Subject: Small delivery quadcopter for a gravel works

Hello,

We fit out industrial sites with small aircraft. One customer runs a gravel works around a flooded pit, and drives sample bags and small spares round it all day. We need a payload delivery quadcopter drone for them, flown by a pilot through an onboard camera, that lets go of its load on command. They will take 50 in the year.

The load weighs up to 0.45 kg and hangs on a cord. The release must hold a pull of 15 N without power, keep the load if signal or supply fails, and let go within half a second of the command. A worker hooks the load on with one hand and no tool, while the aircraft stands on the ground, switched off.

We need 3.3 minutes of loaded hover. The site's chargers are for four-cell lithium packs, 14.8 V, with XT60 and JST-XH plugs. Without its load the aircraft must weigh under 1 kg, and it must stand in a locker bay 350 x 350 mm and 320 mm high with its propellers on. It has to know its position and heading, so that it can fly home if the radio drops out.

Pilots land hard. It must survive a level drop of 1 m on to its feet, unloaded, and whatever a bad landing breaks must be replaceable with hand tools. It flies in dry weather only.

On some days a lamp takes the release's place. It has four M3 holes on a 30.5 mm square and draws 1 A at 5 V.

We aim at 900 euros each, with all one-off costs spread over the first fifty.

Regards

The designer's answer:

**What the pit asks of the aircraft**

I budget 710 g for the aircraft. The parts add up to about 810 g before wires, so I size for 850 g, or 1.3 kg loaded. Hover then needs 1.3 × 9.81 / 4 = 3.2 N a rotor. The harder case is the drop: 0.85 × 9.81 × 1 = 8.3 J, or 2.1 J a foot. If arm and leg together give about 38 mm, each foot sees 2 × 2.1 / 0.038 = 110 N. That deflection is an estimate, to be tested.

**Decisions**

1. **Propellers of 127 mm on a 240 mm motor diagonal.** Seven-inch propellers would hover on less power. Even with only 10 mm between tips their discs span 188 + 178 = 366 mm, and the bay is 350, so every propeller would have to be turned to fit. Four-inch ones raise the ideal hover power by a quarter. At 127 mm the motors stand 170 mm apart, with 43 mm between tips.

2. **Motors and pack.** Ideal hover power is 4 × 3.2^1.5 / √(2 × 1.225 × 0.0127) = 130 W. At an assumed 37% overall that is 350 W, or 24 A at 14.8 V. 3.3 minutes takes 1.3 Ah, so I choose a 1.5 Ah pack. A rotor's share is 88 W. If all of it reached the shaft at about 14,000 rpm, the torque would be 0.06 N m; the 2207 motor is rated at 0.09.

3. **Four arms in one plate.** Separate arms on a hub would pass the landing's moment through screws: with two screws 20 mm apart, about 110 × 190 / 20 = 1,045 N on each, through holes drilled where the moment is greatest. One plate avoids the joint. It is 4 mm thick, and its arms taper from 27 to 13 mm, which keeps the stress nearly even:
   - 40 mm from the centre: 110 × 166 / (21.7 × 4² / 6) = 315 MPa
   - 100 mm from the centre: 110 × 106 / (13.8 × 4² / 6) = 317 MPa

   6061-T6 yields near 276 MPa, so the plate is 7075-T6 (503 MPa). Carbon laminate would be lighter. But the cross needs a blank more than 200 mm square, which is mostly offcut, so the price aim favours aluminium.

4. **Bowed legs.** Straight legs under the motors would load the arms less, but put the feet only 85 mm either side of the centre. Bowed outward, they stand at about 146 mm. They drop 151 mm, which leaves 69 mm under the release: room to hold a 49.5 mm link upright and push it in from below. Each leg shares its motor's four screws, so a broken one comes off with a hexagon key.

5. **A latch that the servo only unlocks.** A hook held directly by a servo would load it with 15 × 10.5 = 158 N mm, against 60 rated, and could let go without power. Instead a forked claw holds the link and a pawl blocks the claw. With 35 N mm from the claw's spring, the pawl carries (158 + 35) / 8.5 = 23 N. Its end is an arc about its own pin, so the load cannot push it out. A cam on a micro servo lifts it. I estimate 0.063 N m for that at 15 N: just over the servo's 0.06 rating for an instant, and well under its 0.18 peak.

6. **Shutting by hand.** The link is pushed up 25 mm behind the centre, so its push must stay below 8.3 × 146 / (146 + 25) = 7.1 N, or the tail lifts off the ground. The claw's spring gives about 35 N mm when shut, so the link needs some 3 to 4 N plus friction. A 50-degree roof leads the link into a 4.5 mm guide at the claw's fork.

7. **A narrow box on a standard square.** The release hangs on four M3 screws at 30.5 mm, so the lamp fits the same holes. The box is 22 mm wide, which lets a driver pass up both sides. The servo is 29.7 mm tall, so it goes in from outside and its foot stands 11.5 mm proud.

8. **Two decks.** A 1.5 mm plate of 6061-T6 lies on the arms and carries the boards on pressed studs. Standoffs above it hold a 2 mm phenolic top plate with the battery. Phenolic does not screen the video aerial beneath it.

9. **The compass on a mast.** The satellite receiver sits about 94 mm above the power board, away from its currents. The mast is a square 3 mm bar in square seats, which sets the heading.

**Making fifty a year**

- Legs, latch halves, mast foot, camera bracket and puck: PA12, printed from powder. A leg mould at perhaps 5,000 euros would add 100 euros to each aircraft. Printing also allows the legs' flared windows and the latch's inner bosses.
- Arm cross, both plates: milled flat from sheet, with every feature cut from above.
- Claw and pawl: milled from stainless 420, hardened, then ground on faces and bores.
- Cam: milled acetal. Springs: coiled from 0.7 mm stainless wire.
- Power board and flight controller: FR4, etched and reflowed.
- Battery pad: laser-cut foam.
- Mast: square aluminium bar, rolled to a bow.
- At the legs and the release's ears, the nylon stands 0.3 mm proud of aluminium sleeves, so it is squeezed but not crushed.
- Bought: motors, propellers, speed controllers, servo, pack, camera, radios, satellite receiver, pins and fasteners.

**Leads**

- Each speed controller lies on its arm, between board and motor. Plus and minus pads alternate along the power board, so no pair crosses.
- The flight controller, the servo with the 5 V outlet, and the video transmitter each have a fused branch.
- Leads are tied so that no free length reaches a propeller.

**Order of assembly**

1. Press nuts and studs into the middle plate; add standoffs and camera.
2. Build the latch on a jig whose two pins hold the springs wound, so claw and pawl drop in unloaded. Close the cover and lift the latch off.
3. Lay the deck on the arm cross, hold the latch beneath, start all six screws, then tighten them.
4. Fit motors and legs together.
5. Solder the leads to the power board on the bench and set it on its studs. Tie the speed controllers to the arms, tape down the radio receiver and video transmitter, and add the flight controller.
6. Add the top plate with mast and puck, tie the leads, and strap on the battery.
7. Check the motors' directions, unplug, and fit the propellers last.

**Check against the brief**

- Payload 0.45 kg: 4.4 N on a latch sized for 15 N. Flight with it is to be tested.
- 15 N without power, load kept on loss of signal or supply: to be tested; the pawl's arc gives the load no lever to open it.
- Release within 0.5 s: the servo needs 90 / 600 = 0.15 s and the claw perhaps 0.1 s more. To be tested.
- Loading with one hand, no tool, no power: the layout allows it, if the servo was turned back to shut before switching off; the push is to be tested. So the flight controller has to be set to turn the servo back by itself 1 s after each command to drop, which leaves the claw ample time to open.
- 3.3 minutes of hover: to be tested. It takes 1.3 of the pack's 1.5 Ah, at an assumed efficiency. With the usual fifth kept back, 1.2 Ah gives only 3 minutes, so a larger pack has to be worked out.
- Four-cell pack, XT60, JST-XH: met.
- Under 1 kg: met, about 850 g.
- Locker: met, 307 x 307 mm over the feet and 274 mm high.
- Pilot's camera: fitted in the nose, with a video transmitter; its range is to be tested.
- Position and heading: receiver and compass are fitted; the heading with full current in the pack's leads, and flying home, are to be tested.
- Level 1 m drop: to be tested. I estimate 455 MPa at the rims of the arms' holes, against 503. If arm and leg give less than 35 mm, the plate must be widened there.
- Repair with hand tools: met for legs and propellers, missed for motors. A bent arm means a new arm cross and much dismantling, and a motor's leads need a soldering iron. Each of these leads still needs a plug connector that bears the motor's peak current, and it adds a little weight. Room for it on the arm has to be worked out: only 18 mm is free between the speed controller and the motor's bell, so the controller may have to move inward and its leads be laid anew.
- Dry weather: met; the boards, motors and latch slot are open, which suits this and nothing wetter. Grit gets in too: how motors and latch bear it in all-day use is to be tested.
- Lamp: holes and current fit, but the mounting stays open: through a thin flange the release's screws would reach the power board, and could short a pack that has no fuse. So before hand-over I measure each lamp's flange and glue four aluminium spacers on top of it, which bring it to the 8 mm of the release's sleeves. The same screws then suit both. Its 5 V branch gives 2 A. At each change two cable ties on the box are cut and renewed. With the lamp on, both leads must be tied to it, or they could reach a propeller.
- 900 euros: not costed. Printed nylon, flat plates and bought drives are meant to serve it; parts, work and one-off costs have still to be added up.

**Weak spots**

- Tilted 10 to 15 degrees, a 1 m drop may leave a slight set in the arms. At 30 degrees on ground that grips, a leg may yield at a window's rim; the windows save about 4 g a leg. Both stay open: a thicker arm plate and smaller windows have to be worked out.
- The load hangs 25 mm behind the centre, so each rear rotor carries about 0.3 N more.
- The servo's lead hangs to about 26 mm above the ground, so a hard landing, in which the body sinks about 38 mm, can press it on the ground. Its hank must be tied more than 12 mm higher.
- The motors' supply has no fuse, because a blown one would drop the aircraft. A buzzer warns of a low pack, but nobody hears it from across the pit. So the radio receiver also reports the pack's voltage back, and the pilot's transmitter is set to sound the alarm at 14 V, as the buzzer does. A short remains an open hazard: guards against chafing have to be worked out, and the buyer asked about flying unfused.

The model still lacks the changes named above: the plug connectors on the motors' leads, the lamp's spacers, the higher hank, a larger pack, a thicker arm plate, smaller leg windows and guards against chafing.

design.py (build123d, millimetres) builds the pieces and their assembly, and ends with product, the parts list, where each made piece names the folder of its shop programs. Its other words: bodies: what moves as one, the first standing still; joins: how the copies of a body hold; joints: a tree, each at 0 in the pose drawn; after: joints that move first; stops: copies that meet at the end of a range; followers: pushed along until they touch; springs: their two ends; cables: drawn only; order: each copy with the way it comes from, and how far; show: about six seconds of the product at work; comes_out: pulls right out; pushed: stays until it is moved on; yearly: how many are made in a year; spec: the ratings, loads, sizes and flows of such a product; drives: what moves each axis; tools: tool points with their payload; balances: it walks, flies, swims or balances. Part 1 of 2:

FILE: design.py
"""Five-inch X quadcopter on tall legs, with a servo-worked rotary payload latch under its belly."""
import math

from build123d import *

# The nose is at -x. Heights count from the underside of the arms, which hover at HOVER.
HOVER = 428
AIR = Pos(0, 0, HOVER)
FLIP = Rot(180, 0, 0)
ON = (Align.CENTER, Align.CENTER, Align.MIN)
UNDER = (Align.CENTER, Align.CENTER, Align.MAX)


def polar(radius, angle):
    return Vector(radius * math.cos(math.radians(angle)), radius * math.sin(math.radians(angle)))


def corners(sketch, *places):
    """The sketch's corners that lie nearest to these places."""
    return [sketch.vertices().sort_by_distance(Vector(p))[0] for p in places]


def pair(x, y):
    return [(x, -y), (x, y)]


# ---------------------------------------------------------------- frame
MOTOR_R = 120  # half the motor diagonal
ARM_ANGLES = (135, 315, 225, 45)  # rotors 1 to 4: front right, rear left, front left, rear right
ARM_T, ARM_ROOT_W, ARM_END_W = 4, 27, 13  # the four arms are one plate, and widen toward its centre as a landing's moment grows
SIDE_BLEND, LUG_D, LUG_BLEND = 26, 9.5, 12  # the blend between the arms at each side, and lugs for screws
PAD_D, PAD_BLEND, PAD_BORE = 28, 12, 7
MOTOR_PCD = 16  # motor base standard: 4 x M3 on 16
PATTERN = 30.5  # standard square of the board stack and of the release mount, 4 x M3
STACK_R = PATTERN / math.sqrt(2)
M2_CLEAR, M3_CLEAR, M3_INSERT, ACCESS_D = 2.2, 3.4, 4, 6.5
CLINCH_HOLE, STUD_HOLE, STUD_L, STANDOFF_STUD_L = 4.2, 3, 22, 12  # standard M3 self-clinching nuts and flush studs
PLATE_T, TOP_T, PLATE_CORNER = 1.5, 2, 4
MIDDLE_X, DECK_W = (-54, 48), 40
TOP_L, TOP_W, TOP_END_W, TOP_WAIST_X = 92, 47, 36, (-14, 37)
TOP_WINDOWS, TOP_WINDOW = (-12, 4, 20), (8, 18)
M3_FLATS, STANDOFF_H = 5.5, 20  # hexagon standoffs on pressed studs: all their work is done from above
POST_H = 5  # a stud's thread starts above the plate, so each stud takes a plain post first
STANDOFF_D = M3_FLATS / math.cos(math.radians(30))
STANDOFF_X, STANDOFF_Y = 41, 14
STANDOFFS = [*pair(-STANDOFF_X, STANDOFF_Y), *pair(STANDOFF_X, STANDOFF_Y), *pair(-26, 9.5)]  # the inner pair
DECK_Z = ARM_T + PLATE_T
TOP_Z = DECK_Z + POST_H + STANDOFF_H
STACK_HOLES = [polar(STACK_R, a) for a in ARM_ANGLES]
MOUNT_X = -3 - PATTERN / 2  # the release's screws fall beside the arms and either side of its servo
MOUNT_HOLES = [*pair(MOUNT_X - PATTERN / 2, PATTERN / 2), *pair(MOUNT_X + PATTERN / 2, PATTERN / 2)]
ARM_HOLES = [(-x, y) for x, y in MOUNT_HOLES[:2]]  # with the release's four, these two screws hold the middle plate on the arms
BRACKET_HOLES = pair(-49, STANDOFF_Y)  # wider than the release, so that a driver passes it from below
FOOT_HOLES = pair(STANDOFF_X, 5)
MOTOR_HOLES = [polar(MOTOR_PCD / 2, a) for a in ARM_ANGLES]

# ---------------------------------------------------------------- four legs alike, in line with their arms: (outward from the motor axis, up)
LEG_ROOT_T, LEG_SHIN_T, LEG_T = 16, 14, 7  # thick at the knee, which a tilted landing twists
LEG_TAPER_Z, LEG_SHIN_Z, LEG_DROP = -30, -70, 151
WASHER_D, WASHER_T = 7, 0.5
SLEEVE_D, SLEEVE_L, SLEEVE_BORE, SLEEVE_HOLE = 5, 8, 3.2, 5.2  # sleeves limit the squeeze on the nylon of the legs and the release
# The nylon stands proud of its sleeves by more than the print strays (0.25). The screws are drawn finger-tight: at 1.1 N m each
# washer beds in until it seats on its sleeve
SQUEEZE = 0.3
CLAMPED_T = SLEEVE_L + SQUEEZE
LEG_PAD_T, LEG_PAD_W, LEG_FLARE_X, LEG_LIP = CLAMPED_T, 20, 20, (3.5, 5)  # the lip, thick and high, cups the arm's tip
LEG_OUTER = [(12, 0), (28, -3), (45, -12), (60, -27), (72, -48), (81, -77), (86.5, -111), (88, -148)]
LEG_INNER = [(-4, -LEG_PAD_T), (3, -12.5), (12, -15.5), (27, -20.5), (44, -31.5), (57, -47), (69, -77), (76, -111), (78.5, -148)]
LEG_WINDOWS = [((22.5, -9.5), -17, 14, 8), ((44, -22), -42, 13, 7.5)]  # middle, slope, length and height at the mid-plane
WINDOW_FLARES = [(6, 1), (6, 3.5)]  # longer and higher at the flanks, which leaves each chord a ridge
LEG_FLUTE = [(72, -67), (75, -77), (81.2, -111), (83.2, -143)]  # it starts below the knee
WINDOW_CORNER, FLUTE_W, LEG_WEB = 3, 4, 4
TOE_X, TOE_T = (78, 94), 3

BELL_D, BASE_D, BASE_T, TUBE_D, SEAT_D, SEAT_Z, NOSE_L = 27.9, 24, 3.5, 11, 11, 19.2, 14
BEARING_D, BEARING_BORE, BEARING_W, BEARING_Z = 9, 4, 4, (2.6, 11.5)
STATOR_D, STATOR_Z, STATOR_H, TEETH, TOOTH_W, YOKE_R = 22, 6.5, 7, 12, 1.6, 6.6
MAGNETS, MAGNET_R, FLUX_Z = 14, (11.25, 12.9), (4.5, 14)
SHAFT_END_Z = 1.7
PROP_D, PROP_PITCH, PROP_HUB_D, PROP_HUB_H, PROP_BORE = 127, 114, 13, 7, 5.05  # for the standard M5 shaft
BLADE = [(4, 7, 1.8), (12, 10, 1.6), (22, 13, 1.3), (35, 15, 1.1), (48, 13, 0.9), (58, 9, 0.7), (PROP_D / 2, 3, 0.5)]  # radius, chord, thickness
BLADE_ROOT_ANGLE, BLADE_RISE = 36, 0.04
PROP_ANGLES = (15, -4, -18, -40)

# ---------------------------------------------------------------- electrics
ESC_R, ESC_L, ESC_W, ESC_H, WIRE_TIE_R = 73, 28, 14, 5.5, 97
TIE_W, TIE_T, PHASE_D = 2.5, 1, 1.6
BOARD_W, BOARD_T, BOARD_CORNER = 40, 1.6, 4  # both boards
POWER_TAIL = 15  # the power board reaches this far aft of the flight controller
POWER_HOLE, FLIGHT_HOLE = 3.2, 4
STACK_POST_D, SPACER_H, DAMPER_F = 6, 4, 1.2
POWER_Z = DECK_Z + POST_H
FLIGHT_Z = POWER_Z + BOARD_T + SPACER_H + DAMPER_F
BATTERY_PADS = [(30.5, 4.5), (30.5, -4.5)]  # plus, minus
# All four speed controllers lie alike on their arms, with plus on the right as seen from the centre. Plus and minus therefore alternate
# along each edge of the power board, and no pair of leads crosses
ESC_INLETS = (-4.2, 4.2)  # plus, minus: across the controller
ESC_PAD_X, ESC_PAD_Y = (3, 9), 16.8
QUARTERS = [(math.copysign(1, p.X), math.copysign(1, p.Y)) for p in STACK_HOLES]
ESC_PADS = [[(sx * x, sy * ESC_PAD_Y) for x in (ESC_PAD_X if sx != sy else ESC_PAD_X[::-1])] for sx, sy in QUARTERS]  # plus, minus, for rotors 1 to 4
BATTERY_PAD_HOLE, ESC_PAD_HOLE = 3, 1.9  # for 12 and 16 AWG
SIGNAL_PADS = [(8.4, 12.2), (6, 12.2)]  # signal, ground, mirrored into each quarter
SERVO_PADS = [(-11, -7.4), (-11, -5), (-11, -2.6)]  # ground, 5 V, signal
SPARE_PADS = [(-11, 0), (-11, 2.4)]  # ground, 5 V
VIDEO_PADS = [(-11, 5), (-11, 7.4)]  # ground, battery
GNSS_SOCKET_Y, RADIO_SOCKET_Y = 4.5, -5.5
RADIO, RADIO_AT = (18, 11, 4), (41.5, 0)
VIDEO, VIDEO_AT = (15, 12, 4), (-31.3, 0)
CAMERA_W, CAMERA_L, CAMERA_X, CAMERA_Z, LENS_D, LENS_L = 14, 12, -46.5, DECK_Z + 14, 9, 9
BRACKET_X, BRACKET_BASE_T, BRACKET_EAR_D, CHEEK_T = (-49.5, -40.5), 6, 8, 2

# ---------------------------------------------------------------- battery
PACK, PACK_X, PACK_EDGE = (72, 35, 36), 3, 3
CUSHION_X, CUSHION_W, CUSHION_T = (-32, 36), 30, 4
PACK_Z = TOP_Z + TOP_T + CUSHION_T
STRAP_X, STRAP_W, STRAP_T, STRAP_SLOT = (4, 26), 16, 1.2, (18, 2.5)
BUCKLE_Y, BUCKLE_L, BUCKLE_H = 10, 9, 6.5
BATTERY_LEAD_D, ESC_LEAD_D, KEEPER_H, KEEPER_Z = 4, 2.6, 10, 64
KEEPER_Y = (PACK[1] + BATTERY_LEAD_D) / 2 + STRAP_T  # leads run down the pack's near flank in the straps' keepers
XT60, XT60_NOSE, PLUG_GRIP = (16, 15.6, 8.1), 7, 0.02
XT60_AT = Pos(-23, 0, 91.5) * Rot(0, 27, 0)
BALANCE_PLUG, BALANCE_AT = (7.8, 14.8, 4.1), Pos(-60, -8, 93) * Rot(0, -38, 0)
BALANCE_TIE_AT, BALANCE_D = Pos(-48.5, -7, 84) * Rot(0, 0, -90), 3.4
LEAD_PLUG, LOOM_D = (10, 5, 8.5), 2.1
SERVO_PLUG_AT, SPARE_PLUG_AT = (-53, -15, -61), (-72, 1, -55)
HANK_TIE_AT = Pos(-67, 2, -101)
CROSS_TILT = 30  # a tie sits askew where a lead crosses a standoff
CROSS_W = STANDOFF_D / math.cos(math.radians(CROSS_TILT)) + TIE_W * math.tan(math.radians(CROSS_TILT))
POWER_TIE_AT = Pos(STANDOFF_X, -STANDOFF_Y, 18) * Rot(CROSS_TILT, 0, 0)
OUTLET_TIE_AT = Pos(-STANDOFF_X, -STANDOFF_Y, 15) * Rot(0, 0, 180) * Rot(CROSS_TILT, 0, 0)

# ---------------------------------------------------------------- mast and puck
MAST_W, MAST_LOW, MAST_HIGH, MAST_BEND_R, MAST_BEND, MAST_LEAN = 3, 34, 31, 110, 12, 17
MAST_AT = Pos(56, 0, 18) * Rot(0, MAST_LEAN, 0)
MAST_SEAT, SOCKET_D, SOCKET_DEEP = 3.2, 8, 10  # square bar in square seats sets the compass's heading
FOOT_BLOCK = (9, 19, 7)
PUCK_D, PUCK_FLAT_D, PUCK_H, PUCK_CONE, PUCK_SEAM, PUCK_WALL = 31, 17, 24, 7.5, 11, 2
PUCK_SOCKET, PUCK_SCREW_Y, PUCK_SCREW_Z, PUCK_FLOOR, PUCK_LIP = 6, 11.6, 7.5, 8, 1.2
GNSS_W, GNSS_CAN, GNSS_CABLE_D, AERIAL_D = 18, 12, 2, 1.4
TRAY_W, TRAY_T, TRAY_RIM, TRAY_PLAY = 15, 1.2, 1.8, 0.3
JAW_X, JAW_W, GRIP_W, GRIP_H = -11.5, 5, 2.6, 1.5  # the puck's two screws squeeze its cable by a quarter between a jaw in each half
TAP_PILOT, TAP_CLEAR = 1.7, 2.4
BEND_END = Vector(-MAST_BEND_R * (1 - math.cos(math.radians(MAST_BEND))), 0, MAST_LOW + MAST_BEND_R * math.sin(math.radians(MAST_BEND)))
PUCK_AT = MAST_AT * Pos(BEND_END) * Rot(0, -MAST_BEND, 0) * Pos(0, 0, MAST_HIGH - PUCK_SOCKET)
AERIAL_TIES = [MAST_AT * Pos(0, 0, 19), PUCK_AT * Pos(0, 0, -23)]

# ---------------------------------------------------------------- release latch: origin on the claw's pin, X aft, Y up, Z toward the cover
CLAW_X, CLAW_Z = 15, -56
LATCH_AT = Pos(CLAW_X, 0, CLAW_Z) * Rot(90, 0, 0)
BOX_X, BOX_Y, BOX_W, BOX_CORNER, BOX_EDGE, WALL = (-80, 30), (-26, 25), 22, 3, 1.5, 1.6  # narrow enough for a driver to pass to the mount's screws
SLOT_X, SLOT_TOP, SLOT_FLARE, THROAT = (8, 20), -7, 3, 3
# A roof of 50 degrees leads the link into this guide. Its top is so high that the link drives the claw on to its stop pin, through
# all of CLAW_OVER, even if top and aft wall are printed 0.25 out
GUIDE_X, GUIDE_Y = 12.5, (2, 6)
NECK_L, NECK_WINDOW, EAR_D = 56, (12, 15), 9.5
NECK_X, NECK_TOP = MOUNT_X - CLAW_X, -CLAW_Z
LEVER_T, SIDE_PLAY = 3, 0.25
SEAM_Z = LEVER_T / 2 + SIDE_PLAY
PIN_D, PIN_L, PIN_BORE, PIN_SEAT, PIN_BOSS_D, LEAD_IN = 3, 16, 3.05, 2.96, 6.4, 0.4
COVER_SCREWS, COVER_BOSS_D, COVER_SEAT = [(-74.5, 0), (24.5, 19.5), (-7, -20.5)], 8, 3.5
EYE_D, EYE_OFF, EYE_GAP, EYE_FOOT = 3, 2.8, 3.4, 2  # bars for cable ties: on the neck's near side, the box's nose and its far side
EYES = [Location(Plane(p, x_dir=along, z_dir=(0, way, 0))) for p, along, way in (
    ((-56, 32, BOX_W / 2 + EYE_OFF), (1, 0, 0), 1), ((BOX_X[0] - EYE_OFF, 18, -5), (0, 0, -1), -1), ((-57, -19, -BOX_W / 2 - EYE_OFF), (1, 0, 0), -1))]
HUB_R, LOCK_R, LOCK_ANGLES, ROOT_R = 5.5, 10, (180, 260), 1.1
FORK_ANGLE, FORK_R, FORK_GAP, PRONG_W = 15, 10.5, 3, 3.5
HOLD_PRONG, PUSH_PRONG, PUSH_BEND, PUSH_L = 15, 13, 35, 11
CLAW_OPEN, CLAW_OVER, STOP_BORE = 70, 4, 3.2
PAWL_PIN, PAWL_HUB_R, TOE_ANGLES, PAWL_LIFT = Vector(-8.5, 14), 3.8, (260, 276), 17
SERVO_AXIS, SERVO_Z, SERVO_TURN = Vector(-28, 0), -6.6, 90
CAM_BASE_R, CAM_OFFSET, CAM_T, CAM_Z, CAM_BORE, CAM_SEAT, CAM_HEEL, CAM_LEAD_IN = 9.5, 7.4, 4, 11.2, 4.7, 2.6, 3, 0.8
TAIL_PIN_L, TAIL_R, TAIL_BORE = 10, 3.4, 3.04  # the bore leaves room for retaining compound
TAIL_PIN = SERVO_AXIS + Vector(0, CAM_BASE_R + PIN_D / 2)
WIRE_D, COIL_R, COIL_PITCH, COIL_SWEEP, COIL_Z = 0.7, 4, 0.75, 1660, -3.2
SPRING_LEG, HOOK_R, HOOK_BEND, HOOK_L, HOOK_HOLE = 10, 7.5, 1.5, 3, 2
SPRING_WIND = (CLAW_OPEN + 35, 50)  # the claw's and the pawl's spring are wound up this far when the latch is shut; the link shuts it with 3 N
COIL_FOOT = COIL_Z - COIL_PITCH * COIL_SWEEP / 360
POST_D, POST_ALONG, POST_TOP = 3, 8, -4.2
JIG_D, JIG_ALONG = 2, 4
REST_ALONG, REST_GAP = 11.5, 0.3
TAIL = TAIL_PIN - PAWL_PIN
HOOK_ANGLES = (220, math.degrees(math.atan2(TAIL.Y, TAIL.X)))  # on the claw, on the pawl
HOOK_LEAD = math.degrees(math.acos(COIL_R / HOOK_R))
HOOK_LEG = math.sqrt(HOOK_R**2 - COIL_R**2) - HOOK_BEND
HOOK_SLACK = math.degrees((HOOK_HOLE - WIRE_D) / 2 / HOOK_R)
SPRINGS = [(Vector(0, 0), HOOK_ANGLES[0] - HOOK_SLACK, 1), (PAWL_PIN, HOOK_ANGLES[1] + HOOK_SLACK, -1)]  # pin, angle of the hook, hand
STOP_REACH, FORK_OPEN, FORK_OVER = FORK_GAP / 2 + PRONG_W + PIN_D / 2, FORK_ANGLE - CLAW_OPEN, FORK_ANGLE + CLAW_OVER
PIVOTS = [Vector(0, 0), PAWL_PIN]
STOPS = [polar(FORK_R - 3, FORK_OVER) + polar(STOP_REACH, FORK_OVER + 90), polar(FORK_R, FORK_OPEN) + polar(STOP_REACH, FORK_OPEN - 90)]
# standard micro servo; it goes in from outside, head first, so that its foot and its lead need no room in the box
SERVO_L, SERVO_W, SERVO_UP, SERVO_DOWN, SERVO_END = 22.8, 12.2, 6.8, 15.9, 6.1
EARS_L, EAR_T, EAR_PITCH, COLLAR_D, COLLAR_H, SPLINE_D, SPLINE_H = 32.3, 2.5, 27.8, 11.6, 4, 4.8, 3
SERVO_MID, SERVO_PLAY, SERVO_BOSS_D, SERVO_BOSS_H = SERVO_END - SERVO_L / 2, 0.5, 5.6, 7.5
EAR_HOLES = [SERVO_AXIS + Vector(SERVO_MID + s * EAR_PITCH / 2, 0) for s in (-1, 1)]

# ---------------------------------------------------------------- load
LINK_L, LINK_W, LINK_CORNER, LINK_WIRE = 48, 24, 3, 1.5  # its flat top finds the claw anywhere across the slot, and its bow stays out for the fingers
SWING, LINE_D, FALL = 13, 0.5, 48
LINK_AT = Pos(CLAW_X + polar(FORK_R, FORK_ANGLE).X, 0, CLAW_Z + polar(FORK_R, FORK_ANGLE).Y) * Rot(0, -SWING, 0) * Pos(0, 0, (LINK_WIRE - FORK_GAP) / 2)
KNOT_AT = Pos(83, -30, -288)
CORD_D, KNOT_D, KNOT_L, LOOP_DROP = 3, 7, 13, 65
LOOP = [(-1.7, -8), (-8, -47), (-8, -LOOP_DROP), (7, -LOOP_DROP), (10, -48), (1.7, -8)]
PUMPKIN_DROP, RIBS, RIB_DEEP, STEM_X = 103, 16, 0.04, -1
PUMPKIN = [(-37, 23), (-34, 34), (-26, 45), (-14, 52.5), (0, 55), (14, 52.5), (26, 45), (34, 34), (37, 23)]  # height, radius


# ================================================================ frame
def arm_width(r):
    return ARM_ROOT_W + (ARM_END_W - ARM_ROOT_W) * r / (MOTOR_R - PAD_D / 2)


def make_arm_cross():
    """A landing's moment passes from arm to arm in solid plate; the screws stand in lugs, so that no hole weakens an arm."""
    lug_x = ARM_HOLES[0][0]
    with BuildSketch() as arm:
        Polygon(*pair(0, ARM_ROOT_W / 2)[::-1], *pair(MOTOR_R, arm_width(MOTOR_R) / 2), align=None)
        with Locations((MOTOR_R, 0)):
            Circle(PAD_D / 2)
        fillet(corners(arm, *pair(MOTOR_R - PAD_D / 2, ARM_END_W / 2)), PAD_BLEND)
    with BuildPart() as cross:
        with BuildSketch() as plan:
            with PolarLocations(0, len(ARM_ANGLES), ARM_ANGLES[0]):
                add(arm.sketch)
            fillet(corners(plan, *pair(0, ARM_ROOT_W)), SIDE_BLEND)
            Rectangle(2 * lug_x, PATTERN)
            with GridLocations(2 * lug_x, PATTERN, 2, 2):
                Circle(LUG_D / 2)
            with GridLocations(2 * lug_x, 0, 2, 1):
                Circle((PATTERN - LUG_D) / 2, mode=Mode.SUBTRACT)  # one sweep from lug to lug
            fillet(corners(plan, *[p for way in (-1, 1) for p in pair(way * (lug_x + LUG_D / 2), (PATTERN + LUG_D) / 2)]), LUG_BLEND)
        extrude(amount=ARM_T)
        with Locations(*MOUNT_HOLES, *ARM_HOLES):
            Hole(M3_CLEAR / 2)
        with PolarLocations(MOTOR_R, len(ARM_ANGLES), ARM_ANGLES[0]):
            Hole(PAD_BORE / 2)
            with Locations(*MOTOR_HOLES):
                Hole(M3_CLEAR / 2)
    return cross.part


def make_middle_plate():
    with BuildPart() as plate:
        with BuildSketch():
            with Locations((sum(MIDDLE_X) / 2, 0)):
                RectangleRounded(MIDDLE_X[1] - MIDDLE_X[0], DECK_W, PLATE_CORNER)
        extrude(amount=PLATE_T)
        with Locations(*BRACKET_HOLES):
            Hole(M3_CLEAR / 2)
        with Locations(*MOUNT_HOLES, *ARM_HOLES):
            Hole(CLINCH_HOLE / 2)
        with Locations(*STACK_HOLES, *STANDOFFS):
            Hole(STUD_HOLE / 2)
    return plate.part


def make_top_plate():
    with BuildPart() as plate:
        with BuildSketch() as plan:
            side = [(-TOP_L / 2, TOP_END_W / 2), (TOP_WAIST_X[0], TOP_W / 2), (TOP_WAIST_X[1], TOP_W / 2), (TOP_L / 2, TOP_END_W / 2)]
            Polygon(*[(x, -y) for x, y in side], *side[::-1], align=None)
            fillet(plan.vertices(), PLATE_CORNER)
            with Locations(*[p for x in STRAP_X for p in pair(x, (PACK[1] + STRAP_SLOT[1]) / 2)]):
                SlotOverall(STRAP_SLOT[0] + 1, STRAP_SLOT[1], mode=Mode.SUBTRACT)
            with Locations(*[(x, 0) for x in TOP_WINDOWS]):
                SlotOverall(TOP_WINDOW[1], TOP_WINDOW[0], rotation=90, mode=Mode.SUBTRACT)
        extrude(amount=TOP_T)
        with Locations(*STANDOFFS, *FOOT_HOLES):
            Hole(M3_CLEAR / 2)
    return plate.part


def make_leg():
    with BuildSketch(Plane.XZ) as bow:
        with BuildLine():
            Spline(*LEG_OUTER)
            Line(LEG_OUTER[-1], LEG_INNER[-1])
            Spline(*LEG_INNER)
            Polyline(LEG_INNER[0], (-PAD_D, -LEG_PAD_T), (-PAD_D, 0), LEG_OUTER[0])
        make_face()
    with BuildPart() as outline:
        with BuildSketch(Plane.YZ):  # seen from the end it tapers to the foot
            flank = [(LEG_ROOT_T / 2, 1), (LEG_ROOT_T / 2, LEG_TAPER_Z), (LEG_SHIN_T / 2, LEG_SHIN_Z), (LEG_T / 2, -LEG_DROP)]
            Polygon(*[(-y, z) for y, z in flank], *flank[::-1], align=None)
        extrude(amount=TOE_X[1])
        with BuildSketch(Plane.XY.offset(1)):  # seen from above it flares to the pad, round the outer screws
            shoulder, seat = polar(PAD_D / 2, 65), abs(MOTOR_HOLES[0].X)
            RectangleRounded(LEG_PAD_W, LEG_PAD_W, LEG_PAD_W / 2 - seat)
            Polygon((-seat, -LEG_PAD_W / 2), (shoulder.X, -shoulder.Y), *pair(LEG_FLARE_X, LEG_ROOT_T / 2), (shoulder.X, shoulder.Y), (-seat, LEG_PAD_W / 2), align=None)
        extrude(amount=LEG_TAPER_Z)
    with BuildPart() as leg:
        extrude(bow.sketch, PAD_D, both=True)
        add(outline.part, mode=Mode.INTERSECT)
        with BuildSketch(Plane.XY.offset(-2)):
            with Locations((PAD_D / 2, 0)):
                RectangleRounded(2 * LEG_LIP[0], LEG_ROOT_T, 1.5)
            Circle(PAD_D / 2 + 0.3, mode=Mode.SUBTRACT)
        extrude(amount=LEG_LIP[1] + 2)
        for (middle, slope, length, height), flares in zip(LEG_WINDOWS, WINDOW_FLARES):
            for out in (-PAD_D / 2, 0, PAD_D / 2):
                longer, higher = (flare * 2 * abs(out) / LEG_ROOT_T for flare in flares)
                with BuildSketch(Plane.XZ.offset(out)):
                    with Locations(middle):
                        RectangleRounded(length + longer, height + higher, WINDOW_CORNER + higher / 2, rotation=slope)
            loft(ruled=True, mode=Mode.SUBTRACT)
        for side in (-1, 1):  # a flute in each flank leaves an I section
            with BuildSketch(Plane.XZ.offset(side * LEG_WEB / 2)):
                with BuildLine(mode=Mode.PRIVATE) as flute:
                    Spline(*LEG_FLUTE)
                SlotArc(flute.edge(), FLUTE_W)
            extrude(amount=LEG_ROOT_T, dir=(0, -side, 0), mode=Mode.SUBTRACT)
        with BuildSketch(Plane.XY.offset(-LEG_DROP)):
            with Locations((sum(TOE_X) / 2, 0)):
                RectangleRounded(TOE_X[1] - TOE_X[0], LEG_T + 1.5, 2)
        extrude(amount=TOE_T)
        with Locations(*MOTOR_HOLES):
            Hole(SLEEVE_HOLE / 2, LEG_PAD_T)
            with Locations((0, 0, -LEG_PAD_T)):
                Cylinder(WASHER_D / 2 + 0.3, 12, align=UNDER, mode=Mode.SUBTRACT)  # room for the washers
    return leg.part


# ================================================================ rotor drive (bought)
def make_motor_base():
    with BuildPart() as base:
        with BuildSketch():
            Circle(BASE_D / 2)
            with PolarLocations(BASE_D / 2, 4):
                Circle(4.5, mode=Mode.SUBTRACT)
            with Locations(*MOTOR_HOLES):
                Circle(1.5, mode=Mode.SUBTRACT)
        extrude(amount=BASE_T)
        Cylinder(TUBE_D / 2, BEARING_Z[1] + BEARING_W, align=ON)
        Cylinder(BEARING_D / 2 - 0.7, SEAT_Z, align=ON, mode=Mode.SUBTRACT)
        with Locations((0, 0, BEARING_Z[0] + BEARING_W - 10), (0, 0, BEARING_Z[1])):
            Cylinder(BEARING_D / 2, 10, align=ON, mode=Mode.SUBTRACT)
    return base.part


def make_motor_stator():
    with BuildPart() as stator:
        with BuildSketch(Plane.XY.offset(STATOR_Z)):
            Circle(STATOR_D / 2)
            Circle(STATOR_D / 2 - 0.8, mode=Mode.SUBTRACT)
            with PolarLocations(STATOR_D / 2, TEETH, 180 / TEETH):
                Rectangle(3, 1.2, mode=Mode.SUBTRACT)  # slot mouths
            with PolarLocations(8.4, TEETH):
                Rectangle(4.4, TOOTH_W)
            Circle(YOKE_R)
            Circle(TUBE_D / 2, mode=Mode.SUBTRACT)
        extrude(amount=STATOR_H)
    return stator.part


def make_motor_winding():
    with BuildPart() as coil:
        with BuildSketch(Plane.YZ.offset(YOKE_R + 0.1)):
            with Locations((0, STATOR_Z + STATOR_H / 2)):
                SlotOverall(STATOR_H + 3.4, 3.4, rotation=90)
                Rectangle(TOOTH_W, STATOR_H, mode=Mode.SUBTRACT)
        extrude(amount=3.3)
    with BuildPart() as winding:
        with PolarLocations(0, TEETH):
            add(coil.part)
        with BuildSketch(Plane.XY.offset(STATOR_Z - 2.2)):  # the phase links under the coils
            Circle(9.5)
            Circle(7.2, mode=Mode.SUBTRACT)
        extrude(amount=0.8)
        with Locations((-9.6, 0, 0.2)):
            Box(1.6, 5.2, STATOR_Z - 2, align=ON)  # where the three leads leave
    return winding.part


def make_motor_bearing():
    with BuildPart() as bearing:
        Cylinder(BEARING_D / 2, BEARING_W, align=ON)
        Hole(BEARING_BORE / 2)
        with BuildSketch(Plane.XY, Plane.XY.offset(BEARING_W)):  # the shields lie below the rings
            Circle(BEARING_D / 2 - 0.6)
            Circle(BEARING_BORE / 2 + 0.8, mode=Mode.SUBTRACT)
        extrude(amount=0.3, both=True, mode=Mode.SUBTRACT)
    return bearing.part


def make_motor_bell():
    r, hub_z = BELL_D / 2, BEARING_Z[1] + BEARING_W + 0.05
    with BuildPart() as bell:
        with BuildSketch(Plane.XZ):
            Polygon((2, hub_z), (2.8, hub_z), (2.8, 16.4), (11.4, 16.4), (MAGNET_R[1], FLUX_Z[1]), (r, FLUX_Z[1]), (r, 17), (r - 1.2, 18.2), (SEAT_D / 2, 18.2), (SEAT_D / 2, SEAT_Z), (2, SEAT_Z), align=None)
        revolve(axis=Axis.Z)
        with BuildSketch(Plane.XY.offset(hub_z)) as windows:  # air windows between six spokes
            with PolarLocations(0, 6):
                Polygon((6.4, -2), (11, -4.4), (12, 0), (11, 4.4), (6.4, 2), align=None)
            fillet(windows.vertices(), 1)
        extrude(amount=4, mode=Mode.SUBTRACT)
    return bell.part


def make_motor_flux_ring():
    with BuildPart() as ring:
        with BuildSketch(Plane.XY.offset(FLUX_Z[0])):
            Circle(BELL_D / 2)
            Circle(MAGNET_R[1], mode=Mode.SUBTRACT)
        extrude(amount=FLUX_Z[1] - FLUX_Z[0])
    return ring.part


def make_motor_magnets():
    with BuildPart() as magnets:
        with BuildSketch(Plane.XY.offset(STATOR_Z)):
            Circle(MAGNET_R[1])
            Circle(MAGNET_R[0], mode=Mode.SUBTRACT)
            with PolarLocations(MAGNET_R[0], MAGNETS):
                Rectangle(2.8, 1, mode=Mode.SUBTRACT)  # the gaps reach down to the glue film
        extrude(amount=STATOR_H)
    return magnets.part


def make_motor_shaft():
    with BuildPart() as shaft:
        with BuildSketch(Plane.XZ):
            top, journal = SEAT_Z + NOSE_L, BEARING_BORE / 2 - 0.01
            Polygon((1, SHAFT_END_Z), (journal, SHAFT_END_Z), (journal, SEAT_Z), (2.5, SEAT_Z), (2.5, top - 0.5), (2, top), (0, top), (0, 6), (1, 6), align=None)
        revolve(axis=Axis.Z)
    return shaft.part


def make_motor_o_ring():
    with BuildPart() as ring:
        with Locations((0, 0, SHAFT_END_Z + 0.44)):
            Torus(BEARING_BORE / 2 + 0.43, 0.44)
    return ring.part


def make_motor_washer():
    with BuildPart() as washer:
        with BuildSketch(Plane.XY.offset(SHAFT_END_Z)):
            Circle(3)
            Circle(1.1, mode=Mode.SUBTRACT)
        extrude(amount=-0.4)
    return washer.part


def make_propeller(hand):
    """Three blades; hand 1 turns anticlockwise seen from above."""
    with BuildPart() as blade:
        for radius, chord, thick in BLADE:
            twist = min(BLADE_ROOT_ANGLE, math.degrees(math.atan(PROP_PITCH / (2 * math.pi * radius))))
            mid, edge, up = Vector(0, PROP_HUB_H / 2 + BLADE_RISE * (radius - BLADE[0][0])), polar(chord / 2, hand * twist), polar(thick, hand * twist + 90)
            with BuildSketch(Plane.YZ.offset(radius)):
                with BuildLine():
                    ThreePointArc(mid + edge + up * 0.1, mid + up * 0.9, mid - edge + up * 0.1)
                    Line(mid - edge + up * 0.1, mid - edge - up * 0.2)
                    Line(mid - edge - up * 0.2, mid + edge - up * 0.2)
                    Line(mid + edge - up * 0.2, mid + edge + up * 0.1)
                make_face()
        loft()
    with BuildPart() as propeller:
        Cylinder(PROP_HUB_D / 2, PROP_HUB_H, align=ON)
        with PolarLocations(0, 3):
            add(blade.part)
        Hole(PROP_BORE / 2)
    return propeller.part


def make_speed_controller():
    with BuildPart() as board:
        with Locations((0, 0, 2)):
            Box(ESC_L, ESC_W - 1, 1.4, align=ON)
        with Locations((3.5, 0, 0.5), (3.5, 0, 3.4)):
            with GridLocations(4.2, 4, 2, 3):
                Box(3.3, 3.3, 1.5, align=ON)  # power transistors
        with Locations((-5, 0, 0.5)):
            Box(5, 5, 1.5, align=ON)  # processor
        with Locations((-6, 0, 3.4)):
            with GridLocations(0, 2.6, 1, 4):
                Box(3.2, 1.8, 1.6, align=ON)  # capacitors
        plus, minus = [(1.5 - ESC_L / 2, side, 3.4) for side in ESC_INLETS]
        with Locations(plus):
            Box(3, 3, 0.4, align=ON)  # the plus pad is square, as on the power board
        with Locations(minus):
            Cylinder(1.4, 0.4, align=ON)
    return board.part


def make_controller_sleeve():
    with BuildPart() as sleeve:
        with BuildSketch(Plane.YZ):
            with Locations((0, ESC_H / 2)):
                RectangleRounded(ESC_W, ESC_H, 1.5)
                RectangleRounded(ESC_W - 1, ESC_H - 1, 1, mode=Mode.SUBTRACT)
        extrude(amount=ESC_L / 2 + 0.5, both=True)
        with BuildSketch(Plane.YZ.offset(ESC_L / 2 + 0.25), Plane.YZ.offset(-ESC_L / 2 - 0.25)):  # shrunk in over the board's corners
            with Locations((0, ESC_H / 2)):
                RectangleRounded(ESC_W, ESC_H, 1.5)
                RectangleRounded(ESC_W - 2.4, ESC_H - 1, 1, mode=Mode.SUBTRACT)
        extrude(amount=0.25, both=True)
    return sleeve.part


def make_tie(r, wide, high):
    """A cable tie drawn round the arm at this radius, and round what lies on it."""
    half = arm_width(r - TIE_W / 2) / 2
    side = [(half, 0), (half, ARM_T), (wide / 2, ARM_T + high)]
    with BuildPart() as tie:
        with BuildSketch(Plane.YZ):
            room = Polygon(*side, *[(-y, z) for y, z in side[::-1]], align=None)
            offset(amount=TIE_T)
            add(room, mode=Mode.SUBTRACT)
        extrude(amount=TIE_W / 2, both=True)
        with BuildSketch():
            RectangleRounded(4.7, 5, 1)
        extrude(amount=-3.6)
    return tie.part


def make_lashing(width, length, corner=None):
    """A cable tie round strands that lie side by side; origin in the first, the others toward -X."""
    corner = corner or 0.49 * width
    with BuildPart() as tie:
        with BuildSketch():
            with Locations(((width - length) / 2, 0)):
                RectangleRounded(length + 2 * TIE_T, width + 2 * TIE_T, corner + TIE_T)
                RectangleRounded(length, width, corner, mode=Mode.SUBTRACT)
        extrude(amount=TIE_W / 2, both=True)
        with Locations((width / 2 + 0.2, 0)):
            Box(3.4, 4.4, TIE_W + 1.6, align=(Align.MIN, Align.CENTER, Align.CENTER))
        with Locations((width / 2 + TIE_T, 0)):
            Box(1.7, 4.4, TIE_W + 0.2, align=(Align.MIN, Align.CENTER, Align.CENTER), mode=Mode.SUBTRACT)  # the head's window
    return tie.part


def make_cross_tie(leads):
    """A tie round a standoff and leads of this width that cross it."""
    return make_lashing(CROSS_W, (CROSS_W + STANDOFF_D) / 2 + leads + 0.2, 2)


# ================================================================ boards and electrics
def make_board(hole, tail=0):
    with BuildPart() as board:
        with BuildSketch():
            with Locations((tail / 2, 0)):
                RectangleRounded(BOARD_W + tail, BOARD_W, BOARD_CORNER)
            with Locations(*STACK_HOLES):
                Circle(hole / 2, mode=Mode.SUBTRACT)
        extrude(amount=BOARD_T)
    return board.part


def make_power_board():
    with BuildPart() as board:
        add(make_board(POWER_HOLE, POWER_TAIL))
        with Locations(*BATTERY_PADS):
            Hole(BATTERY_PAD_HOLE / 2)
        with Locations(*[pad for pads in ESC_PADS for pad in pads]):
            Hole(ESC_PAD_HOLE / 2)
    return board.part


def make_flight_controller():
    return make_board(FLIGHT_HOLE)


def make_grommet(hole, bore, outside, panel):
    with BuildPart() as grommet:
        with Locations((0, 0, -DAMPER_F), (0, 0, panel)):
            Cylinder(outside / 2, DAMPER_F, align=ON)
        Cylinder(hole / 2, panel, align=ON)
        Hole(bore / 2)
    return grommet.part


def make_module(size):
    """A small radio board in heat shrink."""
    with BuildPart() as module:
        Box(*size, align=ON)
        fillet(module.edges().filter_by(Axis.X), 1)
    return module.part


def make_camera():
    with BuildPart() as camera:
        with Locations((1.5, 0, 0)):
            Box(CAMERA_L, CAMERA_W, CAMERA_W)
        fillet(camera.edges().filter_by(Axis.X), 1.5)
        with BuildSketch(Plane.YZ):
            Circle(LENS_D / 2)
        extrude(amount=1.5 - CAMERA_L / 2 - LENS_L)
        with Locations(Plane(camera.faces().sort_by(Axis.X)[0])):
            Hole(LENS_D / 2 - 1.2, 0.5)
        with Locations(Plane.XZ.offset(CAMERA_W / 2), Plane.ZX.offset(CAMERA_W / 2)):
            Hole(1, 4)
    return camera.part


def make_camera_bracket():
    length, middle, axis_z = BRACKET_X[1] - BRACKET_X[0], sum(BRACKET_X) / 2, CAMERA_Z - DECK_Z
    with BuildPart() as bracket:
        with BuildSketch(Plane.XZ):
            with Locations((middle, BRACKET_BASE_T / 2)):
                Rectangle(length, BRACKET_BASE_T)
            with Locations((CAMERA_X, axis_z)):
                Circle(3)
            make_hull()
            with Locations((CAMERA_X, axis_z)):
                Circle(TAP_CLEAR / 2, mode=Mode.SUBTRACT)
        extrude(amount=CAMERA_W / 2 + CHEEK_T, both=True)
        with Locations((middle, 0, BRACKET_BASE_T)):
            Box(2 * length, CAMERA_W, 2 * axis_z, align=ON, mode=Mode.SUBTRACT)
        with BuildSketch():
            SlotCenterPoint((BRACKET_HOLES[0][0], 0), BRACKET_HOLES[1], BRACKET_EAR_D)
        extrude(amount=BRACKET_BASE_T)
        with Locations(*BRACKET_HOLES):
            Hole(M3_INSERT / 2)
    return bracket.part


def make_battery():
    with BuildPart() as pack:
        Box(*PACK, align=ON)
        fillet(pack.edges(), PACK_EDGE)
    return pack.part


def make_battery_pad():
    with BuildPart() as pad:
        with BuildSketch():
            with Locations((sum(CUSHION_X) / 2, 0)):
                RectangleRounded(CUSHION_X[1] - CUSHION_X[0], CUSHION_W, PLATE_CORNER)
            with Locations(*STANDOFFS[4:]):
                Circle(ACCESS_D / 2, mode=Mode.SUBTRACT)
        extrude(amount=CUSHION_T)
    return pad.part


def make_battery_strap():
    high = PACK_Z + PACK[2] - TOP_Z
    with BuildPart() as strap:
        with BuildSketch(Plane.YZ) as inside:
            Rectangle(PACK[1], high, align=(Align.CENTER, Align.MIN))
            fillet(inside.vertices().group_by(Axis.Y)[-1], PACK_EDGE)
            room = inside.sketch_local
            offset(amount=STRAP_T)
            add(room, mode=Mode.SUBTRACT)
        extrude(amount=STRAP_W / 2, both=True)
        with Locations((0, 0, high + STRAP_T)):
            Box(STRAP_W, PACK[1] - 2 * PACK_EDGE, STRAP_T, align=ON)  # the tail, folded back on its hooks
        with BuildSketch(Plane.XZ.offset(-BUCKLE_Y)) as buckle:  # with the tail doubled through it
            with Locations((0, high + STRAP_T)):
                Rectangle(STRAP_W + 4, BUCKLE_H, align=(Align.CENTER, Align.MIN))
            fillet(buckle.vertices().group_by(Axis.Y)[-1], 4)
        extrude(amount=BUCKLE_L / 2, both=True)
        with BuildSketch(Plane.XY.offset(KEEPER_Z - TOP_Z)):  # a hook-and-loop keeper, drawn tight over the leads
            with Locations((0, -KEEPER_Y)):
                RectangleRounded(2 * (BATTERY_LEAD_D + STRAP_T), BATTERY_LEAD_D + 2 * STRAP_T, 2)
                RectangleRounded(2 * BATTERY_LEAD_D, BATTERY_LEAD_D, 1, mode=Mode.SUBTRACT)
        extrude(amount=KEEPER_H / 2, both=True)
    return strap.part


def xt60_plan(inset):
    with BuildSketch() as plan:
        Rectangle(XT60[1] - 2 * inset, XT60[2] - 2 * inset)
        chamfer(plan.vertices().group_by(Axis.X)[-1], 2.4 - inset / 2)  # the key
    return Plane.YZ * plan.sketch


def make_battery_socket():
    with BuildPart() as socket:
        extrude(xt60_plan(0), XT60[0] - XT60_NOSE, dir=(-1, 0, 0))
        extrude(xt60_plan(1 - PLUG_GRIP), XT60_NOSE, dir=(1, 0, 0))
    return socket.part


def make_battery_plug():
    with BuildPart() as plug:
        extrude(xt60_plan(0), XT60[0], dir=(1, 0, 0))
        extrude(xt60_plan(1), XT60_NOSE, dir=(1, 0, 0), mode=Mode.SUBTRACT)
    return plug.part


def make_balance_plug():
    with BuildPart() as plug:
        Box(*BALANCE_PLUG)
        with Locations(*[(1, y, BALANCE_PLUG[2] / 2) for y in (-4.5, 4.5)]):
            Box(BALANCE_PLUG[0] - 2, 1, 1.4, align=ON)  # keying ribs
    return plug.part


def make_lead_socket():
    with BuildPart() as socket:
        Box(*LEAD_PLUG, align=ON)
        fillet(socket.edges().filter_by(Axis.Z), 0.6)
        Box(LEAD_PLUG[0] - 2, LEAD_PLUG[1] - 2, 5, align=ON, mode=Mode.SUBTRACT)
    return socket.part


def make_lead_plug():
    with BuildPart() as plug:
        Box(LEAD_PLUG[0] - 1, LEAD_PLUG[1] - 1, LEAD_PLUG[2], align=UNDER)
        Box(LEAD_PLUG[0] - 2 + PLUG_GRIP, LEAD_PLUG[1] - 2 + PLUG_GRIP, 5, align=ON)
    return plug.part


# ================================================================ mast and puck
def make_mast():
    with BuildPart() as mast:
        with BuildLine(Plane.XZ):
            low = Line((0, 0), (0, MAST_LOW))
            bow = JernArc(low @ 1, low % 1, MAST_BEND_R, MAST_BEND)
            Line(bow @ 1, bow @ 1 + (bow % 1) * MAST_HIGH)
        with BuildSketch():
            Rectangle(MAST_W, MAST_W)
        sweep()
    return mast.part


def mast_seat(deep):
    """The room for the mast's end, from its mouth at the origin upward."""
    with BuildPart() as seat:
        for z, width in ((0, MAST_SEAT + 2 * LEAD_IN), (LEAD_IN, MAST_SEAT), (deep, MAST_SEAT)):
            with BuildSketch(Plane.XY.offset(z)):
                Rectangle(width, width)
        loft(ruled=True)
    return seat.part


def make_mast_foot():
    """Origin: under the top plate, between its two screws."""
    socket = Pos(-STANDOFF_X, 0, -TOP_Z) * MAST_AT
    low, high = [(socket * Pos(0, 0, z)).position for z in (-1, 6)]
    with BuildPart() as foot:
        with BuildSketch():
            RectangleRounded(*FOOT_BLOCK[:2], 2)
        extrude(amount=-FOOT_BLOCK[2])
        with BuildSketch(Plane.XZ):
            Polygon((2, -FOOT_BLOCK[2]), (low.X, low.Z), (high.X, high.Z), (2, -1), align=None)
        extrude(amount=2.5, both=True)
        with Locations(socket * Pos(0, 0, -2)):
            Cylinder(SOCKET_D / 2, SOCKET_DEEP + 2, align=ON)
        add(socket * Pos(0, 0, SOCKET_DEEP) * FLIP * mast_seat(SOCKET_DEEP), mode=Mode.SUBTRACT)
        with Locations(*[(0, y) for _, y in FOOT_HOLES]):
            Hole(M3_INSERT / 2)
    return foot.part


def puck_outline(inset):
    r, flat, slope = PUCK_D / 2 - inset, PUCK_FLAT_D / 2 - 0.4 * inset, PUCK_CONE + 0.4 * inset
    with BuildPart() as body:
        with BuildSketch(Plane.XZ) as half:
            Polygon((0, inset), (flat, inset), (r, slope), (r, PUCK_H - slope), (flat, PUCK_H - inset), (0, PUCK_H - inset), align=None)
            fillet(half.vertices().filter_by(lambda v: v.X > 1), 4 - inset)
        revolve(axis=Axis.Z)
    return body.part


def puck_room():
    with BuildPart() as room:
        add(puck_outline(PUCK_WALL))
        with Locations((JAW_X, 0)):
            Box(PUCK_D, JAW_W, PUCK_H, align=(Align.MAX, Align.CENTER, Align.MIN), mode=Mode.SUBTRACT)  # leaves the cable's jaws
    return room.part


def make_puck_base():
    bore = PUCK_D / 2 - PUCK_WALL
    with BuildPart() as base:
        add(puck_outline(0))
        add(puck_room(), mode=Mode.SUBTRACT)
        split(bisect_by=Plane.XY.offset(PUCK_SEAM), keep=Keep.BOTTOM)
        with BuildSketch(Plane.XY.offset(PUCK_SEAM)):  # lip that centres the cap
            Circle(bore + 0.9)
            Circle(bore, mode=Mode.SUBTRACT)
            Rectangle(7, PUCK_D, mode=Mode.SUBTRACT)
            Rectangle(PUCK_D, JAW_W + 1, align=(Align.MAX, Align.CENTER), mode=Mode.SUBTRACT)  # the cap's jaw lets it go on one way round
        extrude(amount=PUCK_LIP)
        with Locations((0, 0, 1)):
            Cylinder(SOCKET_D / 2, PUCK_FLOOR - 1, align=ON)
        with Locations((0, 0, PUCK_FLOOR - TRAY_T)):  # a tray squares the receiver's can to the mast
            Box(TRAY_W, TRAY_W, TRAY_T + TRAY_RIM, align=ON)
        with Locations((0, 0, PUCK_FLOOR)):
            Box(GNSS_CAN + TRAY_PLAY, GNSS_CAN + TRAY_PLAY, TRAY_RIM, align=ON, mode=Mode.SUBTRACT)
        with Locations(*[(0, y, PUCK_SCREW_Z) for _, y in pair(0, PUCK_SCREW_Y)]):
            with Locations((0, 0, 2)):
                Cylinder(3.3, 6, align=UNDER)
            Cylinder(2.4, PUCK_SEAM - PUCK_SCREW_Z, align=ON)
            Cylinder(2.3, PUCK_SCREW_Z, align=UNDER, mode=Mode.SUBTRACT)
            Hole(TAP_CLEAR / 2)
        add(mast_seat(PUCK_SOCKET), mode=Mode.SUBTRACT)
        with Locations((-bore, 0, PUCK_SEAM - GRIP_H)):
            Box(6, GRIP_W, 5, align=ON, mode=Mode.SUBTRACT)  # the cable's groove
    return base.part


def make_puck_cap():
    with BuildPart() as room:
        add(puck_room())
        with Locations(*pair(0, PUCK_SCREW_Y)):
            Cylinder(2.4, PUCK_H, align=ON, mode=Mode.SUBTRACT)  # leaves the screw bosses
    with BuildPart() as cap:
        add(puck_outline(0))
        add(room.part, mode=Mode.SUBTRACT)
        split(bisect_by=Plane.XY.offset(PUCK_SEAM), keep=Keep.TOP)
        with BuildSketch(Plane.XY.offset(PUCK_SEAM)):
            Circle(PUCK_D / 2 - PUCK_WALL + 1.1)
            Rectangle(6, PUCK_D, mode=Mode.SUBTRACT)
            Rectangle(PUCK_D, JAW_W, align=(Align.MAX, Align.CENTER), mode=Mode.SUBTRACT)
        extrude(amount=PUCK_LIP + 0.2, mode=Mode.SUBTRACT)
        with Locations(*[(0, y, PUCK_SEAM) for _, y in pair(0, PUCK_SCREW_Y)]):
            Cylinder(TAP_PILOT / 2, 6.7, align=ON, mode=Mode.SUBTRACT)
    return cap.part


def make_satellite_receiver():
    with BuildPart() as module:
        Box(GNSS_CAN, GNSS_CAN, 2.5, align=ON)  # shield can
        with BuildSketch(Plane.XY.offset(2.5)):
            RectangleRounded(GNSS_W, GNSS_W, 1.5)
        extrude(amount=1)
        with BuildSketch(Plane.XY.offset(3.5)):
            RectangleRounded(15, 15, 2)  # ceramic patch
        extrude(amount=4)
    return module.part


# ================================================================ release latch
def box_body(inset):
    """The box less its slot, this far inside the skin."""
    with BuildPart() as slot:
        for z, flare in ((-BOX_W / 2, SLOT_FLARE), (-THROAT, 0), (THROAT, 0), (BOX_W / 2, SLOT_FLARE)):
            left, right = SLOT_X[0] - flare - inset, SLOT_X[1] + flare + inset
            with BuildSketch(Plane.XY.offset(z)):
                Polygon((left, BOX_Y[0] - 1), (right, BOX_Y[0] - 1), (right, SLOT_TOP + inset), (GUIDE_X + inset, GUIDE_Y[0] + inset), (GUIDE_X + inset, GUIDE_Y[1] + inset), (left, GUIDE_Y[1] + inset), align=None)
        loft(ruled=True)
    with BuildPart() as body:
        with BuildSketch():
            with Locations((sum(BOX_X) / 2, sum(BOX_Y) / 2)):
                RectangleRounded(BOX_X[1] - BOX_X[0] - 2 * inset, BOX_Y[1] - BOX_Y[0] - 2 * inset, BOX_CORNER - inset)
        extrude(amount=BOX_W / 2 - inset, both=True)
        if not inset:
            fillet(body.edges().filter_by(lambda e: abs(e.center().Z) > 1), BOX_EDGE)
        add(slot.part, mode=Mode.SUBTRACT)
    return body.part

def box_shell():
    """Both halves as one, with the bosses and windows that they share."""
    inside = BOX_W - WALL
    with BuildPart() as shell:
        add(box_body(0))
        add(box_body(WALL), mode=Mode.SUBTRACT)
        with Locations(*PIVOTS, *STOPS):
            Cylinder(PIN_BOSS_D / 2, inside)
            Cylinder(PIN_BOSS_D / 2, 2 * SEAM_Z, mode=Mode.SUBTRACT)
        with Locations(*COVER_SCREWS):
            Cylinder(COVER_BOSS_D / 2 + 1, inside)
        Cylinder(PUSH_PRONG + PUSH_L + 1, 2 * SEAM_Z, arc_size=125, rotation=(0, 0, -70), align=(None, None, Align.CENTER), mode=Mode.SUBTRACT)  # the claw swings through the slot's walls
    return shell.part


def coil_start(hook, hand):
    return hook - hand * (HOOK_LEAD + COIL_SWEEP)


def beside_leg(pin, angle, way, d, along):
    """Where a round stop of this size touches a spring's leg, which leaves the coil at this angle and runs this way round."""
    return pin + polar(COIL_R + (WIRE_D + d) / 2, angle) + polar(along, angle + way * 90)


def tie_eye():
    """A bar along Z on two feet, which stand on a wall at +Y."""
    with BuildPart() as eye:
        Cylinder(EYE_D / 2, EYE_GAP + 2 * EYE_FOOT)
        with Locations(*[(0, 0, side * (EYE_GAP + EYE_FOOT) / 2) for side in (-1, 1)]):
            Box(EYE_D, EYE_OFF + WALL / 2, EYE_FOOT, align=(Align.CENTER, Align.MIN, Align.CENTER))
    return eye.part


def make_latch_housing():
    floor, ear_seat = WALL / 2 - BOX_W / 2, SERVO_Z + EAR_T
    servo_mid = SERVO_AXIS + Vector(SERVO_MID, 0)
    level = lambda y: Plane((NECK_X, y, 0), x_dir=(1, 0, 0), z_dir=(0, 1, 0))
    with BuildPart() as housing:
        add(box_shell())
        with BuildSketch(Plane.XY.offset(SEAM_Z)):
            Rectangle(4 * NECK_L, 4 * NECK_L)
            with Locations((NECK_X, BOX_Y[1] - WALL)):
                Rectangle(NECK_L, 2 * WALL, align=(Align.CENTER, Align.MIN), mode=Mode.SUBTRACT)  # the roof stays whole under the neck
        extrude(amount=BOX_W, mode=Mode.SUBTRACT)
        # hollow neck up to the mount, whose four ears are screwed on from below: M3 on the standard 30.5 square
        with BuildSketch(level(BOX_Y[1] - WALL)):
            RectangleRounded(NECK_L, BOX_W, BOX_CORNER)
        extrude(amount=NECK_TOP - BOX_Y[1] + WALL)
        with BuildSketch(level(BOX_Y[1])):
            RectangleRounded(NECK_L - 2 * WALL, BOX_W - 2 * WALL, BOX_CORNER - WALL)
        extrude(amount=NECK_TOP - BOX_Y[1], mode=Mode.SUBTRACT)
        with BuildSketch(Plane.YZ.offset(NECK_X)):
            with Locations((BOX_Y[1] + NECK_WINDOW[1] / 2 + 0.5, 0)):
                RectangleRounded(NECK_WINDOW[1], NECK_WINDOW[0], BOX_CORNER)  # lets rain out
        extrude(amount=NECK_L / 2 + 1, both=True, mode=Mode.SUBTRACT)
        with BuildSketch(level(NECK_TOP)):
            with GridLocations(PATTERN, 0, 2, 1):
                SlotCenterToCenter(PATTERN, EAR_D, rotation=90)
                Rectangle(EAR_D - 2 * WALL, BOX_W - 2 * WALL, mode=Mode.SUBTRACT)
            with GridLocations(PATTERN, PATTERN, 2, 2):
                Circle(SLEEVE_HOLE / 2, mode=Mode.SUBTRACT)
        extrude(amount=-CLAMPED_T)
        with Locations(*EYES):
            add(tie_eye())
        # a well in the far side takes the servo's ears
        with BuildSketch(Plane.XY.offset(floor)):
            with Locations(servo_mid):
                Rectangle(EARS_L + SERVO_PLAY + 2 * WALL, SERVO_W + SERVO_PLAY + 2 * WALL)
        extrude(amount=ear_seat + WALL - floor)
        with BuildSketch(Plane.XY.offset(ear_seat)):
            with Locations(*EAR_HOLES):
                Circle(SERVO_BOSS_D / 2)
        extrude(amount=SERVO_BOSS_H)
        with BuildSketch(Plane.XY.offset(ear_seat)):  # the pawl's tail rests on this post until the cam takes it
            with Locations(PAWL_PIN + polar(REST_ALONG, HOOK_ANGLES[1]) + polar(TAIL_R + REST_GAP + POST_D / 2, HOOK_ANGLES[1] + 90)):
                Circle(POST_D / 2)
        extrude(amount=LEVER_T / 2 - ear_seat)
        with Locations(servo_mid + Vector(0, 0, ear_seat)):
            Box(EARS_L + SERVO_PLAY, SERVO_W + SERVO_PLAY, BOX_W, align=UNDER, mode=Mode.SUBTRACT)
            Box(SERVO_L + SERVO_PLAY, SERVO_W + SERVO_PLAY, BOX_W, mode=Mode.SUBTRACT)
        with Locations(*EAR_HOLES):
            Hole(TAP_PILOT / 2)
        # posts for the springs' straight legs
        with BuildSketch(Plane.XY.offset(floor)):
            with Locations(*[beside_leg(pin, coil_start(hook, hand), -hand, POST_D, POST_ALONG) for pin, hook, hand in SPRINGS]):
                Circle(POST_D / 2)
        extrude(amount=POST_TOP - floor)
        # Two jig pins stand up through the floor and hold the springs wound, each hook amid its hole: claw, pawl and cam drop in
        # unloaded, and the springs take hold when the closed box is lifted off the jig
        with Locations(*[beside_leg(pin, hole - hand * HOOK_LEAD, hand, JIG_D, JIG_ALONG) for (pin, _, hand), hole in zip(SPRINGS, HOOK_ANGLES)]):
            Hole(JIG_D / 2 + 0.1)
        with BuildSketch(Plane.XY.offset(floor)):  # shoulders under the coils keep the hooks in their holes
            with Locations(*PIVOTS):
                Circle(COIL_R + WIRE_D / 2)
        extrude(amount=COIL_FOOT - WIRE_D / 2 - 0.15 - floor)
        with Locations(*[p + Vector(0, 0, -SEAM_Z) for p in PIVOTS + STOPS]):
            CounterSinkHole(PIN_SEAT / 2, PIN_D / 2 + LEAD_IN, PIN_L / 2 - SEAM_Z, 90)
        with Locations(*[(x, y, SEAM_Z) for x, y in COVER_SCREWS]):
            Hole(M3_INSERT / 2, 7)
    return housing.part


def make_latch_cover():
    with BuildPart() as cover:
        add(box_shell())
        split(bisect_by=Plane.XY.offset(SEAM_Z), keep=Keep.TOP)
        with Locations((NECK_X, BOX_Y[1] - WALL - SIDE_PLAY, 0)):
            Box(NECK_L + 2 * SIDE_PLAY, 4 * WALL, BOX_W, align=(Align.CENTER, Align.MIN, Align.MIN), mode=Mode.SUBTRACT)
        for pins, bore in ((PIVOTS, PIN_BORE), (STOPS, STOP_BORE)):  # the pivots alone locate the cover
            with Locations(*[Pos(p + Vector(0, 0, SEAM_Z)) * FLIP for p in pins]):
                CounterSinkHole(bore / 2, PIN_D / 2 + LEAD_IN, PIN_L / 2 + 0.5 - SEAM_Z, 90)
        with Locations(*[(x, y, BOX_W / 2) for x, y in COVER_SCREWS]):
            CounterBoreHole(M3_CLEAR / 2, ACCESS_D / 2 - 0.15, BOX_W / 2 - SEAM_Z - COVER_SEAT)
        with Locations(SERVO_AXIS + Vector(0, 0, BOX_W / 2)):
            Hole(2.5, 2 * WALL)  # the cam's screw turns in it
    return cover.part


def fork(along, across):
    """A place measured along and across the claw's fork."""
    return polar(along, FORK_ANGLE) + polar(across, FORK_ANGLE + 90)


def make_claw():
    gap, back = FORK_GAP / 2, FORK_GAP / 2 + PRONG_W
    push = FORK_ANGLE + PUSH_BEND
    push_tip = fork(PUSH_PRONG, gap) + polar(PUSH_L, push)
    push_back = push_tip + polar(PRONG_W - 1, push + 90)
    knee = fork(PUSH_PRONG - 1.5, back)
    with BuildPart() as claw:
        with BuildSketch() as plan:
            Circle(HUB_R)
            with BuildLine():
                rim = CenterArc((0, 0), LOCK_R, LOCK_ANGLES[0], LOCK_ANGLES[1] - LOCK_ANGLES[0])
                Polyline(rim @ 1, fork(3, -back), fork(HOLD_PRONG - 2, -back), fork(HOLD_PRONG, -gap - 1.5), fork(HOLD_PRONG, -gap), fork(FORK_R, -gap))
                ThreePointArc(fork(FORK_R, -gap), fork(FORK_R - gap, 0), fork(FORK_R, gap))
                Polyline(fork(FORK_R, gap), fork(PUSH_PRONG, gap), push_tip, push_back, knee, fork(0, back), (0, 0), rim @ 0)
            make_face()
            fillet(corners(plan, (-HUB_R, 0), fork(3, -back), knee, fork(math.sqrt(HUB_R**2 - back**2), back)), ROOT_R)
            fillet(corners(plan, push_tip, push_back, fork(PUSH_PRONG, gap), fork(HOLD_PRONG, -gap), polar(LOCK_R, LOCK_ANGLES[1])), 1)
            Circle(PIN_BORE / 2, mode=Mode.SUBTRACT)
            with Locations(polar(HOOK_R, HOOK_ANGLES[0])):
                Circle(HOOK_HOLE / 2, mode=Mode.SUBTRACT)
        extrude(amount=LEVER_T / 2, both=True)
    return claw.part


def make_pawl():
    reach, tail = PAWL_PIN.Y, HOOK_ANGLES[1]
    toe, heel = polar(reach, TOE_ANGLES[1]), polar(reach, TOE_ANGLES[0])
    with BuildPart() as pawl:
        with BuildSketch() as plan:
            with BuildLine():  # the toe is an arc about the pin, so the load cannot push it out
                CenterArc((0, 0), reach, TOE_ANGLES[0], TOE_ANGLES[1] - TOE_ANGLES[0])
                Polyline(toe, (toe.X, 0), (-PAWL_HUB_R, 0), heel)
            make_face()
            Circle(PAWL_HUB_R)
            with Locations(TAIL / 2):
                SlotCenterToCenter(TAIL.length, 2 * TAIL_R, rotation=tail)
            fillet(corners(plan, (toe.X, -PAWL_HUB_R), (-PAWL_HUB_R, -PAWL_HUB_R), (-2.5, 2.9)), 2)
            Circle(PIN_BORE / 2, mode=Mode.SUBTRACT)
            with Locations(TAIL):
                Circle(TAIL_BORE / 2, mode=Mode.SUBTRACT)
            with Locations(polar(HOOK_R, tail)):
                Circle(HOOK_HOLE / 2, mode=Mode.SUBTRACT)
        extrude(amount=LEVER_T / 2, both=True)
    return pawl.part
